We keep getting asked for a beam clamp by the riggers and maintenance fitters who buy our chain hoists. They want a removable anchor that hangs on the bottom flange of a steel I-beam, with no drilling, so a 1 t hoist can go up today and move tomorrow. It has to suit rolled beams with flanges 75 to 235 mm wide and up to 22 mm thick, and go straight up onto the flange from below. The hoist's top hook is 22 mm thick and 28 mm deep in section. Headroom is always short, so the hook should seat no more than 220 mm below the top of the flange.

One person fits it overhead, so keep it under 5.5 kg. A 200 N push by hand should give at least 2 kN of grip on the flange edges. The load hangs straight down and nobody adjusts the clamp under load. It may stay up for weeks in a damp, dusty shop with the hoist shaking it, and it mustn't work loose. Every one gets proof loaded to 125 percent and must show no permanent set.

Plan on 4,000 a year at a making cost of about 45 euros. We're a small lifting-tackle maker. We have no certified welders, so no welds in the load path, and the tooling money covers two dedicated sets of dies, no more.

---

**What the flange asks for**

One tonne is 9.81 kN, and the proof load is 12.3 kN. The load hangs under the middle of the beam, but the clamp can only hold the flange near its edges, up to 117.5 mm out on the widest beam. That offset is what I have to carry within 5.5 kg.

The obvious layout is two hooks sliding on a cross bar under the flange, with the hoist in the middle. On a 235 flange the bar sees 9,810 × 235 / 4 = 576 Nm. At 250 MPa it needs about 29 mm of solid steel, or 1.6 kg for 300 mm of bar, before I add any jaws, and the load does nothing to pull the hooks in. I drop it.

Instead I hinge two hooked jaws on one pivot below the beam, like tongs, and hang the hoist from the pivot. The load now runs up the jaws. Because the hooks stand outboard of the pivot, it also draws the jaws together onto the flange. A screw across the jaws, between pivot and flange, sets the opening and takes its share of the load only as end thrust. If the flange edges take none of the closing force, the worst thrust is on the 235 flange: 4,905 × 117.5 / 56 = 10.3 kN, where 56 mm is the screw's height above the pivot at that opening. At proof load it is 12.9 kN. An M16 core of 144 mm² takes that at 90 MPa.

**Four plates from one die**

Forged jaws would need two die sets, since one jaw must straddle the other at the pivot, and the shackle needs a set too. That is one too many. Welded jaws are ruled out. So each jaw is a pair of flat plates bolted to round stays, and all four plates share one outline and one set of holes. One blanking die then makes 16,000 plates a year, which is the main thing I do for the cost aim.

The plate is S355, 4.76 mm, a stock thickness. Each carries a quarter of the load, 2.45 kN. Behind the throat the plate is 49 mm deep, and with the load at the nose the nominal stress there is about 70 MPa. The R8 throat raises that locally, and S355 leaves room for it. Every hole is wider than the plate is thick, so the punches survive. Punched holes get 0.3 mm of play on the pins.

The outer pair stands 66.5 mm apart and the inner pair 55.8, which leaves about 0.6 mm a side for paint and scatter. Stays are 19.05 mm C45 bar, tapped M8 at both ends. The nose has a 10 mm radius about the front stay, so the plate meets the flange and the stay does not.

**A screw that cannot push back**

The jaws swing through about 49 degrees, so the nuts must swivel. Each is a cross-drilled round bar whose journals turn in the plates. Opposite threads move the nuts equally, which keeps the pivot under the beam's middle, and both thrusts cancel inside the spindle, so there is no thrust bearing. M16 × 2 has a lead angle of 2.5 degrees and holds itself. One turn changes the gap between the noses by 7 to 10 mm.

The longer nut is a beam 71.3 mm between plate centres: 10,300 × 71.3 / 4 = 184 Nm on a section modulus of about 900 mm³ beside the thread hole, or 204 MPa. At proof load it is about 255 MPa. I buy the 42CrMo4 bar already tempered, so nuts and spindle need no heat treatment here.

Against vibration I don't rely on thread friction alone. An M8 set screw in the end of the left-hand nut presses a brass pad on the spindle thread. A jam nut would need a spanner under the flange and would use up thread travel.

The handle must stand outside the jaws, so that the bar sweeps clear of the flange. It cannot be one piece with the spindle: the left-hand nut sits nearest the handle and could neither pass a thick end nor cross the right-hand thread. A separate 22.2 mm sleeve therefore goes on after the nuts, held by two 5 mm spring pins. It also stops the left-hand nut at full opening, with the noses 238 mm apart, so a 235 flange passes between them.

The sliding bar gives a 107 mm lever. With 200 N that is 21 Nm, shared by two threads: 21,400 / (2 × 7.35 × 0.22) = 6.6 kN of thrust at a friction of 0.15. The bar sees 226 MPa at the sleeve, and 339 if someone pulls with 300 N, so it is tempered 42CrMo4 too.

**The pivot and the eye**

The shackle sits between the inner plates. A bent and welded eye is out, so the second tooling set goes on a drop forging in 42CrMo4. Its 26 mm eye runs up past the pin and closes above it, which leaves two solid ears to be bored. The ears bear close to the plates and keep the pin's bending down. The pin is 17.7 mm with a 10.5 mm bore. On the widest flange the hoist load and the spindle thrust together bend it to about 145 MPa.

An M10 bolt through the pin clamps a washer on each end. The pin is 77.2 mm long and the plates measure 76, so the bolt cannot pinch the jaws.

**Finish and bought parts**

Plates, stays, nuts and shackle are painted, with journals and threads masked. Spindle, sleeve, bar and caps are zinc plated. I buy the eight M8 × 16 stay bolts, the M10 × 100 bolt with its locknut and washers, the set screw and the two spring pins.

**Building it round the spindle**

1. Put the bar through the loose sleeve and peen the caps on.
2. Run both nuts onto the spindle, equally far from the middle. Fit the sleeve and drive its two pins.
3. Build each jaw on its nut: rear plate, stays, rear bolts, front plate.
4. Hold the shackle in place and push the pivot pin through, which lines up the plates. Only then fit the front stay bolts, with thread-locking adhesive like the rear ones.
5. Fit washers, bolt and locknut, then the brass pad and set screw. Grease, run through the travel and proof load.

**Check against the brief**

- Flange width and thickness: partly missed. 22 mm flanges enter up to 220 wide. At 229 the limit is 20 mm and at 235 it is 19, because the nose drops toward the jaw's shoulder as the jaw opens. A thicker flange must not be tried, since a nose would only pinch its edge. At 75 wide the noses come within about 4.6 mm of each other, so a thicker web stops them first. Before the blanking die is ordered, the common plate must be redrawn with a lower shoulder and a shorter nose, so that 22 mm enters at 235 and the noses clear the webs rolled with 75 flanges. How far has to be worked out, and the screw's thrust with it, since thicker flanges hold the jaws wider.
- Straight on from below: met at nominal widths, 238 mm between noses, with only 1.5 mm a side on the widest flange. A 235 flange rolled more than 3 mm oversize will not pass, and EN 10034 allows 4 mm, so this stays open. The spindle's shoulder, which seats the sleeve, must move outward, by an amount to be worked out with the new plate. That plate must also hold its rear stay higher, since at full opening the stay now clears the sleeve by only 0.7 mm and would meet it if the jaws opened much wider.
- Hoist hook, 22 × 28: met. The eye leaves 26 × 36 under the pin. Sections wider than 26 or deeper than 36 will not go in.
- Hook seat within 220 mm: met. The worst is the 75 flange, 152 + 45 = 197 mm.
- Mass under 5.5 kg: met at about 4.7 kg.
- Grip of 2 kN from 200 N: met by calculation with greased threads, about 3.4 kN at the lowest, on the widest flange.
- Proof load without set: to be tested. The sums above stay well inside the materials, but they leave out the shackle. Its bow and ears must be worked out at 12.3 kN, and the forging's temper specified, before its dies are ordered.
- Not working loose, and damp: to be tested. The lock needs a 4 mm key, and must be slackened before adjusting.
- No load-bearing welds, two die sets: met.
- 45 euros: not costed. Every piece and the assembly must be priced at 4,000 a year before I commit the tooling money. The common plate, stock bar sizes and bought tempered steel serve it.

Three more trade-offs. At full opening the nut pushes the sleeve outward and only the spring pins hold it, so that stop must not be forced. A 200 N pull pushes with 21,400 / (7.35 × 0.22) = 13.2 kN, and the two pins hold about 35 kN in double shear. Two pins share the push, because a single one, once sheared, would drop the handle on the fitter; the second costs one more cross hole. The sleeve is 132 mm long to spare the fitter's fingers. With 106 mm the bar of a fully open clamp would pass 5.6 mm from the jaw's back and its caps only 1.6 mm. The extra 26 mm takes the caps out to 27.6 mm, so they keep the 25 mm that ISO 13854 asks for a finger even when the bar rocks in its hole; it adds reach and about 80 g. On flanges over about 150 wide the flange corners bear in the throats and the noses stand a few millimetres clear above. The model doesn't have the redrawn common plate or the moved shoulder yet.

design.py (build123d, millimetres) builds the pieces and their assembly, and ends with product, the parts list, where each made piece names the folder of its shop programs. Its other words: bodies: what moves as one, the first standing still; joins: how the copies of a body hold; joints: a tree, each at 0 in the pose drawn; after: joints that move first; holds_by: the pair that keeps a setting, or hand, or load; stops: copies that meet at the end of a range; loops: pins that close a linkage; order: each copy with the way it comes from, and how far; show: about six seconds of the product at work; stands: false if it is held, hung or bolted down; set: formed after fitting; comes_out: pulls right out; carries: the load of its use; yearly: how many are made in a year; spec: the ratings, loads, sizes and flows of such a product.

FILE: design.py
"""Screw-adjusted beam clamp with shackle: 1 t, for flanges 75 to 235 wide."""
from math import asin, atan2, cos, degrees, hypot, radians, sin, tan

from build123d import *


INCH = 25.4  # stock bar comes in inch sizes

# Side plate: measured from the pivot, x toward the hook's back, z up
PLATE_T = 4.76  # the stock plate nearest to 5
HEEL_R, BELLY_R, SHOULDER_R, CORNER_R = 22, 55, 44, 10
LOWER_ANGLE, UPPER_ANGLE, NOSE_ANGLE, THROAT_ANGLE = 33, 53, 53, 60
BACK_X, TOP_Z, SHELF_Z = 155, 158, 99
CHAMFER_X, CHAMFER_Z = 12, 19
TIP_X, TIP_Z, NOSE_R = 88, 136, 10
THROAT_X, THROAT_R, SHELF_R = 106, 8, 5  # for I-beam flanges 75 to 235 wide: 22 thick up to 220, 20 at 229, 19 at 235
REAR_X, REAR_Z = 136, 114
NUT_X, NUT_Z = 75.5, 69.5
JOURNAL_HOLE = 20.5
PIVOT_HOLE, BOLT_HOLE = 18, 8.4
PLAY = 0.3  # in punched holes
SIDE_PLAY = 0.6  # between painted faces: outlasts the scatter of plate and paint

# Jaws: the handle-side jaw straddles the other
DEPTH = 76
OUTER_GAP = round(DEPTH - 2 * PLATE_T, 1)
INNER_GAP = round(OUTER_GAP - 2 * (PLATE_T + SIDE_PLAY), 1)
STAY_D = INCH * 3 / 4
STAY_BOLT, STAY_BOLT_L, STAY_TAP_L, STAY_DRILL_L = 8, 16, 15, 19
M8_PITCH, M8_CORE = 1.25, 6.8
EDGE, SMALL_EDGE, THREAD_EDGE = 0.5, 0.3, 1.5

# Trunnion nuts and lock
NUT_D, JOURNAL_D, JOURNAL_L = INCH * 5 / 4, JOURNAL_HOLE - PLAY, 5.5
SEAT_D, SEAT_DEPTH = 25, 2.5  # spot faces that start the thread square and stop the sleeve
LOCK_SCREW, LOCK_SCREW_L, LOCK_TAP_L = 8, 16, 24  # past the tap's lead, 2.5 of full thread stay ahead of the tightened screw
PAD_D, PAD_L = 6.6, 13.5

# Spindle: M16, right-hand at the free end, left-hand at the handle
SPINDLE_D, PITCH = 16, 2
PLAIN_X = 15
THREAD_X = 108  # the sleeve seats on this shoulder, and stops the noses 238 apart
DRIVE_HOLE, DRIVE_D, DRIVE_L = 12, 11.9, 26
CENTRE_D = 3  # centre holes for the tailstock
PIN_D, PIN_L, PINS_AT = 5, 20, (8, 18)  # two pins share the nut's push on the sleeve

# Handle
SLEEVE_D, SLEEVE_R = INCH * 7 / 8, 2  # passes under the rear stay of the open jaw
BAR_X, SLEEVE_END = 229, 240  # leaves a finger's room between the caps and the back of the open jaw
SLEEVE_L = SLEEVE_END - THREAD_X
SLEEVE_BORE_L = DRIVE_L + 2
BAR_D, BAR_L, BAR_HOLE = INCH * 3 / 8, 114, 9.8
CAP_D, CAP_H = INCH * 11 / 16, 8
CAP_HOLE, SPIGOT_D, RIVET_D = 6.5, 6.4, 9

# Pivot
PIVOT_D, PIVOT_L = PIVOT_HOLE - PLAY, DEPTH + 2 * SIDE_PLAY  # longer than the plates, so the bolt leaves them free
PIVOT_BORE, PIVOT_BOLT, PIVOT_BOLT_L = 10.5, 10, 100  # the bolt ends four pitches past the locknut
WASHER_D, WASHER_T = 30, 2.5

# Shackle
EYE_W, EYE_L = 26, 45  # below the pivot; the pin leaves 26 x 36 for the top hook of a 1 t hoist
EYE_TOP, EYE_R, BRIDGE = 12, 5, 10  # the eye closes above the pin, so the bore lies in two solid ears
LEG_W, LEG_T, BOW_T = 12.5, 24, 15  # the legs taper from the boss to the bow
BOSS_R, BOSS_L = 15, INNER_GAP - 1.8  # the ends stay as forged
SPOT_D, SPOT_DEPTH = 21, 1.5  # takes off the parting ridge where the drill enters
DRAFT, NECK_R, FORGED_R = 6, 15, 4
PIVOT_Z = EYE_L + LEG_W

HOOK_Z = TIP_Z - NOSE_R
SPINDLE_Z = PIVOT_Z + NUT_Z
STAYS = [(TIP_X, TIP_Z), (REAR_X, REAR_Z)]
PLATE_HOLES = [(0, 0, PIVOT_HOLE), (NUT_X, NUT_Z, JOURNAL_HOLE), *[(x, z, BOLT_HOLE) for x, z in STAYS]]


def plate_corners():
    """The hook's outline as corners (x, z, radius), from the heel up the back and down the front."""
    lower, upper, nose, throat = map(radians, (LOWER_ANGLE, UPPER_ANGLE, NOSE_ANGLE, THROAT_ANGLE))
    heel, middle = HEEL_R / sin((upper - lower) / 2), (upper + lower) / 2
    nose_x = TIP_X - NOSE_R / tan(nose / 2)
    throat_x = THROAT_X - THROAT_R + THROAT_R / tan(throat / 2)
    return [
        (-heel * cos(middle), -heel * sin(middle), HEEL_R),
        (BACK_X, BACK_X * tan(lower) - HEEL_R / cos(lower), BELLY_R),
        (BACK_X, TOP_Z - CHAMFER_Z, CORNER_R),
        (BACK_X - CHAMFER_X, TOP_Z, CORNER_R),
        (nose_x + (TOP_Z - HOOK_Z) / tan(nose), TOP_Z, CORNER_R),
        (nose_x, HOOK_Z, NOSE_R),
        (throat_x, HOOK_Z, THROAT_R),
        (throat_x - (HOOK_Z - SHELF_Z) / tan(throat), SHELF_Z, SHELF_R),
        (SHELF_Z / tan(upper) - HEEL_R / sin(upper), SHELF_Z, SHOULDER_R),
    ]


def make_side_plate():
    corners = plate_corners()
    with BuildPart() as plate:
        with BuildSketch() as outline:
            Polygon(*[(x, z) for x, z, _ in corners], align=None)
            for x, z, r in corners:
                fillet(outline.vertices().sort_by_distance((x, z))[0], r)
            for x, z, d in PLATE_HOLES:
                with Locations((x, z)):
                    Circle(d / 2, mode=Mode.SUBTRACT)
        extrude(amount=PLATE_T)
    return plate.part


def drilled(d, depth):
    """The bottom of a blind hole's half section with the drill's 140 degree point, from the wall's end to the tip."""
    return [(d / 2, depth), (0, depth + d / 2 * tan(radians(20)))]


def stay(length):
    hole = [(0, 0), (STAY_BOLT / 2 + EDGE, 0), (STAY_BOLT / 2, EDGE), (STAY_BOLT / 2, STAY_TAP_L), (M8_CORE / 2, STAY_TAP_L), *drilled(M8_CORE, STAY_DRILL_L)]
    with BuildPart() as bar:
        Cylinder(STAY_D / 2, length)
        chamfer(bar.edges().filter_by(GeomType.CIRCLE), EDGE)
        for end in (1, -1):
            with BuildSketch(Plane.XZ):
                Polygon(*[(r, end * (length / 2 - depth)) for r, depth in hole], align=None)
            revolve(axis=Axis.Z, mode=Mode.SUBTRACT)
    return bar.part


def make_inner_stay():
    return stay(INNER_GAP)


def make_outer_stay():
    return stay(OUTER_GAP)


def nut_lengths(gap):
    """A trunnion nut's length over its shoulders and over its journals."""
    return gap - SIDE_PLAY, gap - SIDE_PLAY + 2 * JOURNAL_L


def trunnion(gap):
    body, overall = nut_lengths(gap)
    with BuildPart() as nut:
        Cylinder(NUT_D / 2, body)
        Cylinder(JOURNAL_D / 2, overall)
        rims = nut.edges().filter_by(GeomType.CIRCLE)
        chamfer(rims.group_by(SortBy.RADIUS)[-1] + rims.group_by(Axis.Z)[0] + rims.group_by(Axis.Z)[-1], EDGE)
        with Locations(*[Location((side * NUT_D / 2, 0, 0), (0, side * 90, 0)) for side in (1, -1)]):
            CounterBoreHole(SPINDLE_D / 2, SEAT_D / 2, SEAT_DEPTH)
    return nut.part


def make_right_hand_nut():
    return trunnion(INNER_GAP)


def make_left_hand_nut():
    end = nut_lengths(OUTER_GAP)[1] / 2
    with BuildPart() as nut:
        add(trunnion(OUTER_GAP))
        with Locations((0, 0, end)):
            CounterBoreHole(M8_CORE / 2, LOCK_SCREW / 2, LOCK_TAP_L, depth=end)
        chamfer(nut.edges().group_by(Axis.Z)[-1].sort_by(SortBy.RADIUS)[0], EDGE)
    return nut.part


def make_lock_pad():
    with BuildPart() as pad:
        Cylinder(PAD_D / 2, PAD_L, align=(Align.CENTER, Align.CENTER, Align.MIN))
        chamfer(pad.edges().filter_by(GeomType.CIRCLE), EDGE)
    return pad.part


def make_spindle():
    with BuildPart() as spindle:
        Cylinder(SPINDLE_D / 2, 2 * THREAD_X)
        chamfer(spindle.edges().filter_by(GeomType.CIRCLE), THREAD_EDGE)
        with BuildSketch(Plane.XY.offset(THREAD_X)):
            Circle(DRIVE_D / 2)
        extrude(amount=DRIVE_L)
        chamfer(spindle.edges().sort_by(Axis.Z)[-1], EDGE)
        with Locations(Pos(0, 0, -THREAD_X), Location((0, 0, THREAD_X + DRIVE_L), (180, 0, 0))):
            Cone(CENTRE_D / 2, 0, CENTRE_D / 2 / tan(radians(30)), align=(Align.CENTER, Align.CENTER, Align.MIN), mode=Mode.SUBTRACT)
        with Locations(*[Plane.YZ * Pos(0, THREAD_X + at) for at in PINS_AT]):
            Hole(PIN_D / 2)
    return spindle.part


def make_sleeve():
    with BuildPart() as sleeve:
        Cylinder(SLEEVE_D / 2, SLEEVE_L, align=(Align.CENTER, Align.CENTER, Align.MIN))
        fillet(sleeve.edges().sort_by(Axis.Z)[-1], SLEEVE_R)
        with BuildSketch(Plane.XZ):
            Polygon((0, 0), (DRIVE_HOLE / 2, 0), *drilled(DRIVE_HOLE, SLEEVE_BORE_L), align=None)
        revolve(axis=Axis.Z, mode=Mode.SUBTRACT)
        chamfer(sleeve.edges().group_by(Axis.Z)[0], SMALL_EDGE)
        for d, at in (*[(PIN_D, pin_at) for pin_at in PINS_AT], (BAR_HOLE, BAR_X - THREAD_X)):
            with Locations(Plane.YZ * Pos(0, at)):
                Hole(d / 2)
    return sleeve.part


def make_handle_bar():
    """As set: each spigot is peened flush into its cap's countersink."""
    end, head = BAR_L / 2 + CAP_H, (RIVET_D - SPIGOT_D) / 2
    with BuildPart() as bar:
        with BuildSketch(Plane.XZ):
            Polygon((0, 0), (BAR_D / 2, 0), (BAR_D / 2, BAR_L / 2), (SPIGOT_D / 2, BAR_L / 2), (SPIGOT_D / 2, end - head), (RIVET_D / 2, end), (0, end), align=None)
        revolve(axis=Axis.Z)
        mirror(about=Plane.XY)
    return bar.part


def make_handle_cap():
    with BuildPart() as cap:
        Cylinder(CAP_D / 2, CAP_H, align=(Align.CENTER, Align.CENTER, Align.MIN))
        chamfer(cap.edges().filter_by(GeomType.CIRCLE), EDGE)
        with Locations((0, 0, CAP_H)):
            CounterSinkHole(CAP_HOLE / 2, RIVET_D / 2, counter_sink_angle=90)
    return cap.part


def make_pivot_pin():
    with BuildPart() as pin:
        Cylinder(PIVOT_D / 2, PIVOT_L)
        chamfer(pin.edges().filter_by(GeomType.CIRCLE), EDGE)
        Hole(PIVOT_BORE / 2)
    return pin.part


def shackle_forging():
    """Parted at z = 0; the boss lies along x and the eye hangs toward -y."""
    bow_r, bow_y, top = EYE_W / 2 + LEG_W, EYE_W / 2 - EYE_L, EYE_TOP + BRIDGE
    with BuildPart() as forging:
        with BuildSketch():
            with BuildLine():
                side = Polyline((0, 2 * BOSS_R), (BOSS_L / 2, 2 * BOSS_R), (BOSS_L / 2, 0))
                bow = CenterArc((0, bow_y), bow_r, 0, -90)
                flare = TangentArc(side @ 1, (side @ 1 + bow @ 0) / 2, tangent=side % 1)
                TangentArc(flare @ 1, bow @ 0, tangent=flare % 1)
                mirror(about=Plane.YZ)
            make_face()
            with Locations((0, -EYE_L / 2)):
                SlotOverall(EYE_L, EYE_W, rotation=90, mode=Mode.SUBTRACT)
                RectangleRounded(EYE_W, EYE_L / 2 + EYE_TOP, EYE_R, align=(Align.CENTER, Align.MIN), mode=Mode.SUBTRACT)
        extrude(amount=BOSS_R + 1, dir=(0, 0, 1))
        draft(forging.faces().filter_by(lambda f: abs(f.normal_at().Z) < 0.5), Plane.XY, DRAFT)
        with BuildSketch(Plane.YZ) as keyhole:
            with Locations((top, 0)):
                SlotOverall(top + BOSS_R, 2 * BOSS_R, align=(Align.MAX, Align.CENTER))
            Polygon((0, -LEG_T / 2), (0, LEG_T / 2), (-PIVOT_Z - 1, BOW_T / 2), (-PIVOT_Z - 1, -BOW_T / 2), align=None)
            fillet(keyhole.vertices().filter_by_position(Axis.X, -BOSS_R, -1), NECK_R)
        extrude(amount=BOSS_L, both=True, mode=Mode.INTERSECT)
        flanks = forging.faces().filter_by(lambda f: 0.05 < abs(f.normal_at().Z) < 0.15)
        crown = forging.faces().filter_by(lambda f: f.normal_at().Z > 0.3)
        fillet([e for e in crown.edges() if e in flanks.edges()], FORGED_R)
        mirror(about=Plane.XY)
    return forging.part


def make_shackle():
    with BuildPart() as shackle:
        add(shackle_forging())
        with Locations(Plane.YZ.offset(BOSS_L / 2)):
            CounterBoreHole(PIVOT_HOLE / 2, SPOT_D / 2, SPOT_DEPTH)
    return shackle.part


def hexagon(across_flats, height):
    """A bolt's head or a nut's body, with chamfered corners."""
    with BuildPart() as head:
        Cylinder(across_flats / 2 / cos(radians(30)), height, align=(Align.CENTER, Align.CENTER, Align.MIN))
        chamfer(head.edges().filter_by(GeomType.CIRCLE), 0.075 * across_flats)
        with BuildSketch():
            RegularPolygon(across_flats / 2, 6, major_radius=False, rotation=30)
        extrude(amount=height, mode=Mode.INTERSECT)
    return head.part


def bolt(d, length, across_flats, head):
    with BuildPart() as screw:
        Cylinder(d / 2, length, align=(Align.CENTER, Align.CENTER, Align.MAX))
        chamfer(screw.edges().sort_by(Axis.Z)[0], 0.6)
        add(hexagon(across_flats, head))
    return screw.part


def make_stay_bolt():
    return bolt(STAY_BOLT, STAY_BOLT_L, 13, 5.3)


def make_pivot_bolt():
    return bolt(PIVOT_BOLT, PIVOT_BOLT_L, 16, 6.4)


def make_locknut():
    with BuildPart() as nut:
        add(hexagon(16, 8.4))
        with Locations((0, 0, 8.4)):
            Cone(7.5, 6.4, 3, align=(Align.CENTER, Align.CENTER, Align.MIN))
        Hole(PIVOT_BOLT / 2)
    return nut.part


def make_washer():
    with BuildPart() as washer:
        Cylinder(WASHER_D / 2, WASHER_T, align=(Align.CENTER, Align.CENTER, Align.MIN))
        Hole(PIVOT_BORE / 2)
    return washer.part


def make_locking_screw():
    with BuildPart() as screw:
        Cylinder(LOCK_SCREW / 2, LOCK_SCREW_L, align=(Align.CENTER, Align.CENTER, Align.MAX))
        chamfer(screw.edges().sort_by(Axis.Z)[0], 0.6)
        with BuildSketch():
            RegularPolygon(2, 6, major_radius=False)
        extrude(amount=-5, mode=Mode.SUBTRACT)
    return screw.part


def make_spring_pin():
    with BuildPart() as pin:
        Cylinder(PIN_D / 2, PIN_L)
        Hole(PIN_D / 2 - 1)
        Box(PIN_D, 0.5, PIN_L, align=(Align.MIN, Align.CENTER, Align.CENTER), mode=Mode.SUBTRACT)
    return pin.part


def facing(side, x, y, z):
    """A place y in front of (side -1) or behind (+1) the middle, its z axis pointing outward."""
    return Location((x, side * y, PIVOT_Z + z), (-90 * side, 0, 0))


def along_spindle(x):
    return Location((x, 0, SPINDLE_Z), (0, 90, 0))


LOCK_Y = SPINDLE_D / 2 + PAD_L + LOCK_SCREW_L
BAR_TOP = SPINDLE_Z + SLEEVE_D / 2

if __name__ == "__main__":
    plate, stay_bolt, cap, washer = make_side_plate(), make_stay_bolt(), make_handle_cap(), make_washer()
    inner_stay, outer_stay, spring_pin = make_inner_stay(), make_outer_stay(), make_spring_pin()
    assembly = Compound(children=[
        *[Location((0, y, PIVOT_Z), (90, 0, 0)) * plate for y in (-OUTER_GAP / 2, OUTER_GAP / 2 + PLATE_T)],  # Side plate
        *[Location((0, y, PIVOT_Z), (90, 180, 0)) * plate for y in (-INNER_GAP / 2 - PLATE_T, INNER_GAP / 2)],  # Side plate
        *[facing(-1, x, 0, z) * outer_stay for x, z in STAYS],  # Outer stay
        *[facing(-1, -x, 0, z) * inner_stay for x, z in STAYS],  # Inner stay
        *[facing(side, x, OUTER_GAP / 2 + PLATE_T, z) * stay_bolt for side in (-1, 1) for x, z in STAYS],  # Stay bolt
        *[facing(side, -x, INNER_GAP / 2 + PLATE_T, z) * stay_bolt for side in (-1, 1) for x, z in STAYS],  # Stay bolt
        facing(-1, NUT_X, 0, NUT_Z) * make_left_hand_nut(),  # Left-hand nut-1
        facing(-1, -NUT_X, 0, NUT_Z) * make_right_hand_nut(),  # Right-hand nut-1
        facing(-1, NUT_X, SPINDLE_D / 2, NUT_Z) * make_lock_pad(),  # Lock pad-1
        facing(-1, NUT_X, LOCK_Y, NUT_Z) * make_locking_screw(),  # Locking screw-1
        along_spindle(0) * make_spindle(),  # Spindle-1
        along_spindle(THREAD_X) * make_sleeve(),  # Sleeve-1
        *[Location((THREAD_X + at, 0, SPINDLE_Z)) * spring_pin for at in PINS_AT],  # Spring pin
        Location((BAR_X, 0, BAR_TOP - BAR_L / 2)) * make_handle_bar(),  # Handle bar-1
        Location((BAR_X, 0, BAR_TOP)) * cap,  # Handle cap-1
        Location((BAR_X, 0, BAR_TOP - BAR_L), (180, 0, 0)) * cap,  # Handle cap-2
        facing(-1, 0, 0, 0) * make_pivot_pin(),  # Pivot pin-1
        *[facing(side, 0, PIVOT_L / 2, 0) * washer for side in (-1, 1)],  # Washer
        facing(-1, 0, PIVOT_L / 2 + WASHER_T, 0) * make_pivot_bolt(),  # Pivot bolt-1
        facing(1, 0, PIVOT_L / 2 + WASHER_T, 0) * make_locknut(),  # Locknut-1
        Location((0, 0, PIVOT_Z), (90, 90, 0)) * make_shackle(),  # Shackle-1
    ])

# Travel: open until the left-hand nut meets the sleeve, shut until the inner noses meet the outer tip stay
NUT_ARM, NUT_ANGLE = hypot(NUT_X, NUT_Z), atan2(NUT_X, NUT_Z)
SHUT_SWING = atan2(TIP_X, TIP_Z) - asin((NOSE_R + STAY_D / 2) / 2 / hypot(TIP_X, TIP_Z))
SEAT_X = NUT_D / 2 - SEAT_DEPTH
OPEN = round((NUT_X + SEAT_X - THREAD_X) / PITCH * 360)
SHUT = round((NUT_X - NUT_ARM * sin(NUT_ANGLE - SHUT_SWING)) / PITCH * 360)
BAR_TRAVEL, LEVER = BAR_L - SLEEVE_D, BAR_L + (CAP_H - SLEEVE_D) / 2
SLACKEN, UNSCREW = -180, -360 * (LOCK_SCREW_L + 2) / M8_PITCH


def wound(turns):
    """The spindle wound in by so many turns, the jaws swinging evenly about the pivot."""
    return {"spindle": 360 * turns, "outer jaw": round(degrees(asin((NUT_X - turns * PITCH) / NUT_ARM) - NUT_ANGLE), 1)}


X, Y, Z = [1, 0, 0], [0, 1, 0], [0, 0, 1]
FRONT, LEFT, DOWN = [0, -1, 0], [-1, 0, 0], [0, 0, -1]
PIVOT, NEAR_NUT, FAR_NUT = [0, 0, PIVOT_Z], [NUT_X, 0, SPINDLE_Z], [-NUT_X, 0, SPINDLE_Z]
WORKING_LOAD, HAND_FORCE, GRIP = 9810, 300, 2000
PROOF_LOAD = 1.25 * WORKING_LOAD
THRUST = round(1.05 * PROOF_LOAD)  # of the spindle on each nut, on the widest flange
HOOKS = [[x, side * (gap + PLATE_T) / 2, PIVOT_Z + HOOK_Z] for x, gap in ((TIP_X, OUTER_GAP), (-TIP_X, INNER_GAP)) for side in (-1, 1)]
BLUE, ZINC = "#27498f paint", "zinc steel"
STAY_BOLTS = [f"Stay bolt-{n}" for n in range(1, 9)]


def thread(male, d, pitch, start, end, **hand):
    return {"male": male, "d": d, "pitch": pitch, "from": start, "to": end, **hand}


def stay_threads(length):
    return [thread(False, STAY_BOLT, M8_PITCH, [0, 0, end * length / 2], [0, 0, end * (length / 2 - STAY_TAP_L)]) for end in (1, -1)]


NUT_THREAD = (False, SPINDLE_D, PITCH, [-SEAT_X, 0, 0], [SEAT_X, 0, 0])
NUT_END = nut_lengths(OUTER_GAP)[1] / 2

product = {
    "name": "Beam clamp with shackle, 1 t",
    "yearly": 4000,
    "pieces": {
        "Side plate": {"folder": "side_plate", "material": "structural steel S355", "finish": BLUE},
        "Outer stay": {"folder": "outer_stay", "material": "steel C45", "finish": BLUE, "threads": stay_threads(OUTER_GAP)},
        "Inner stay": {"folder": "inner_stay", "material": "steel C45", "finish": BLUE, "threads": stay_threads(INNER_GAP)},
        # Nuts, spindle and handle bar are cut from bar that is bought tempered, 28 to 32 HRC (42CrMo4 +QT)
        "Left-hand nut": {"folder": "left_hand_nut", "material": "alloy steel 42CrMo4", "finish": BLUE,
                          "threads": [thread(*NUT_THREAD, left=True), thread(False, LOCK_SCREW, M8_PITCH, [0, 0, NUT_END], [0, 0, NUT_END - LOCK_TAP_L])]},
        "Right-hand nut": {"folder": "right_hand_nut", "material": "alloy steel 42CrMo4", "finish": BLUE, "threads": [thread(*NUT_THREAD)]},
        "Spindle": {"folder": "spindle", "material": "alloy steel 42CrMo4", "finish": ZINC,
                    "threads": [thread(True, SPINDLE_D, PITCH, [0, 0, -THREAD_X], [0, 0, -PLAIN_X]), thread(True, SPINDLE_D, PITCH, [0, 0, PLAIN_X], [0, 0, THREAD_X], left=True)]},
        "Sleeve": {"folder": "sleeve", "material": "free-cutting steel 11SMnPb30", "finish": ZINC},
        "Handle bar": {"folder": "handle_bar", "material": "alloy steel 42CrMo4", "finish": ZINC, "set": True},
        "Handle cap": {"folder": "handle_cap", "material": "free-cutting steel 11SMnPb30", "finish": ZINC},
        "Pivot pin": {"folder": "pivot_pin", "material": "alloy steel 42CrMo4", "finish": "blackened steel"},  # phosphated and greased
        "Shackle": {"folder": "shackle", "material": "alloy steel 42CrMo4", "finish": BLUE},
        "Lock pad": {"folder": "lock_pad", "material": "brass C360", "finish": "brass"},
        # Bolts are class 8.8; only what shows of them, the nut and the washers is painted, after assembly
        "Stay bolt": {"bought": f"ISO4017 M{STAY_BOLT}x{STAY_BOLT_L}", "finish": BLUE},
        "Pivot bolt": {"bought": f"ISO4017 M{PIVOT_BOLT}x{PIVOT_BOLT_L}", "finish": BLUE},
        "Locknut": {"bought": f"ISO10511 M{PIVOT_BOLT}", "finish": BLUE},
        "Washer": {"bought": "large washer ISO 7093, 10.5 x 30 x 2.5", "material": "steel", "finish": BLUE, "grams": 12},
        "Locking screw": {"bought": f"ISO4026 M{LOCK_SCREW}x{LOCK_SCREW_L}", "finish": "blackened steel"},
        "Spring pin": {"bought": f"slotted spring pin ISO 8752, {PIN_D} x {PIN_L}", "material": "spring steel", "finish": "blackened steel", "grams": 2},
    },

    "bodies": {
        "pivot": ["Pivot pin-1", "Washer-1", "Washer-2", "Pivot bolt-1", "Locknut-1"],
        "near nut": ["Left-hand nut-1", "Lock pad-1"],  # the pad floats in its bore ahead of the screw
        "lock": ["Locking screw-1"],
        "spindle": ["Spindle-1", "Sleeve-1", "Spring pin-1", "Spring pin-2"],
        "bar": ["Handle bar-1", "Handle cap-1", "Handle cap-2"],
        "far nut": ["Right-hand nut-1"],
        "outer jaw": ["Side plate-1", "Side plate-2", "Outer stay-1", "Outer stay-2", *STAY_BOLTS[:4]],
        "inner jaw": ["Side plate-3", "Side plate-4", "Inner stay-1", "Inner stay-2", *STAY_BOLTS[4:]],
        "shackle": ["Shackle-1"],
    },
    "joins": [["Spring pin-1", "Sleeve-1", "press"], ["Spring pin-1", "Spindle-1", "press"],
              ["Spring pin-2", "Sleeve-1", "press"], ["Spring pin-2", "Spindle-1", "press"],
              ["Handle bar-1", "Handle cap-1", "stake"], ["Handle bar-1", "Handle cap-2", "stake"],
              *[[name, f"{'Outer' if k < 4 else 'Inner'} stay-{k % 2 + 1}", "glue"] for k, name in enumerate(STAY_BOLTS)]],  # thread-locking adhesive

    "joints": [
        # The jaws turn all round the pin only together; the spindle sets the angle between them and the swivel of the nuts
        {"name": "outer jaw", "type": "hinge", "on": "pivot", "moves": "outer jaw", "at": PIVOT, "axis": Y},
        {"name": "inner jaw", "type": "hinge", "on": "pivot", "moves": "inner jaw", "at": PIVOT, "axis": Y},
        {"name": "near nut", "type": "hinge", "on": "outer jaw", "moves": "near nut", "at": NEAR_NUT, "axis": Y},
        # At 0 the pad touches the thread; the key then beds it in by up to half a turn
        {"name": "lock", "type": "screw", "on": "near nut", "moves": "lock", "at": NEAR_NUT, "axis": Y, "pitch": M8_PITCH, "range": [UNSCREW, 0], "comes_out": True},
        {"name": "spindle", "type": "screw", "on": "near nut", "moves": "spindle", "at": NEAR_NUT, "axis": LEFT, "pitch": -PITCH, "range": [OPEN, SHUT],
         "after": {"lock": SLACKEN}, "holds_by": ["Lock pad-1", "Spindle-1"]},
        {"name": "far nut", "type": "screw", "on": "spindle", "moves": "far nut", "at": FAR_NUT, "axis": X, "pitch": PITCH, "range": [OPEN, SHUT]},
        {"name": "bar", "type": "turn-slide", "on": "spindle", "moves": "bar", "at": [BAR_X, 0, SPINDLE_Z], "axis": Z, "range": {"slide": [0, BAR_TRAVEL]}, "holds_by": "hand"},
        {"name": "shackle", "type": "hinge", "on": "pivot", "moves": "shackle", "at": PIVOT, "axis": Y, "holds_by": "load"},
    ],
    "loops": [{"between": ["inner jaw", "far nut"], "at": [-NUT_X, -(INNER_GAP + PLATE_T) / 2, SPINDLE_Z], "axis": Y}],
    "stops": [
        {"joint": "spindle", "at": OPEN, "between": ["Sleeve-1", "Left-hand nut-1"]},
        {"joint": "spindle", "at": SHUT, "between": ["Side plate-3", "Outer stay-1"]},
        {"joint": "bar.slide", "at": 0, "between": ["Handle cap-1", "Sleeve-1"]},
        {"joint": "bar.slide", "at": BAR_TRAVEL, "between": ["Handle cap-2", "Sleeve-1"]},
        {"joint": "lock", "at": 0, "between": ["Locking screw-1", "Lock pad-1"]},
    ],
    "order": [
        {"group": "handle", "steps": [
            {"put": ["Sleeve-1"]},
            {"put": ["Handle bar-1"], "from": DOWN, "travel": 40},
            {"put": ["Handle cap-1"], "from": Z, "travel": 15},
            {"put": ["Handle cap-2"], "from": DOWN, "travel": 15}]},
        {"put": ["Spindle-1"]},
        {"put": ["Right-hand nut-1"], "from": LEFT, "travel": 55},  # both nuts are wound on, equally far from the middle
        {"put": ["Left-hand nut-1"], "from": X, "travel": 80},
        {"put": ["@handle"], "from": X, "travel": 30},
        {"put": ["Spring pin-1", "Spring pin-2"], "from": Z, "travel": 30},
        {"put": ["Side plate-4"], "from": Y, "travel": 15},
        {"put": ["Inner stay-1", "Inner stay-2"], "from": FRONT, "travel": 70},
        {"put": STAY_BOLTS[6:], "from": Y, "travel": 25},
        {"put": ["Side plate-3"], "from": FRONT, "travel": 15},
        {"put": ["Side plate-2"], "from": Y, "travel": 15},
        {"put": ["Outer stay-1", "Outer stay-2"], "from": FRONT, "travel": 80},
        {"put": STAY_BOLTS[2:4], "from": Y, "travel": 25},
        {"put": ["Side plate-1"], "from": FRONT, "travel": 15},
        {"put": ["Shackle-1"], "from": DOWN, "travel": 55},
        {"put": ["Pivot pin-1"], "from": FRONT, "travel": 85},
        {"put": STAY_BOLTS[:2] + STAY_BOLTS[4:6], "from": FRONT, "travel": 25},  # once the pin has lined the plates up
        {"put": ["Washer-1"], "from": FRONT, "travel": 15},
        {"put": ["Pivot bolt-1"], "from": FRONT, "travel": 115},
        {"put": ["Washer-2"], "from": Y, "travel": 25},
        {"put": ["Locknut-1"], "from": Y, "travel": 25},
        {"put": ["Lock pad-1"], "from": FRONT, "travel": 40},
        {"put": ["Locking screw-1"], "from": FRONT, "travel": 30},
    ],
    "show": [
        {"move": {"lock": SLACKEN}, "seconds": 0.4},
        {"move": wound(-3), "seconds": 0.8},
        {"move": wound(14), "seconds": 3.8},
        {"move": {"lock": 0}, "seconds": 0.4},
        {"move": {"shackle": 25}, "seconds": 0.4},
        {"move": {"shackle": 0}, "seconds": 0.4},
    ],
    "carries": [{"on": ["Shackle-1"], "newtons": WORKING_LOAD}],
    "spec": {"size": [BACK_X + SLEEVE_END, None, PIVOT_Z + TOP_Z], "grams": 4700,
             "work": [{"drive": "spindle", "by": "arm", "out": "near nut", "travel": 49, "newtons": 2 * GRIP * (HOOK_Z - THROAT_R)}],  # the moment of both jaws
             "loads": [{"on": "Shackle-1", "newtons": PROOF_LOAD, "way": DOWN},
                       *[{"on": f"Side plate-{k + 1}", "newtons": PROOF_LOAD / 4, "way": Z, "at": hook} for k, hook in enumerate(HOOKS)],
                       {"on": "Left-hand nut-1", "newtons": THRUST, "way": X, "at": NEAR_NUT},
                       {"on": "Right-hand nut-1", "newtons": THRUST, "way": LEFT, "at": FAR_NUT},
                       {"joint": "spindle", "newton_metres": round(HAND_FORCE * LEVER / 1000)}]},
    "stands": False,  # it hangs on the flange by its four hooks, and no piece is fixed
}
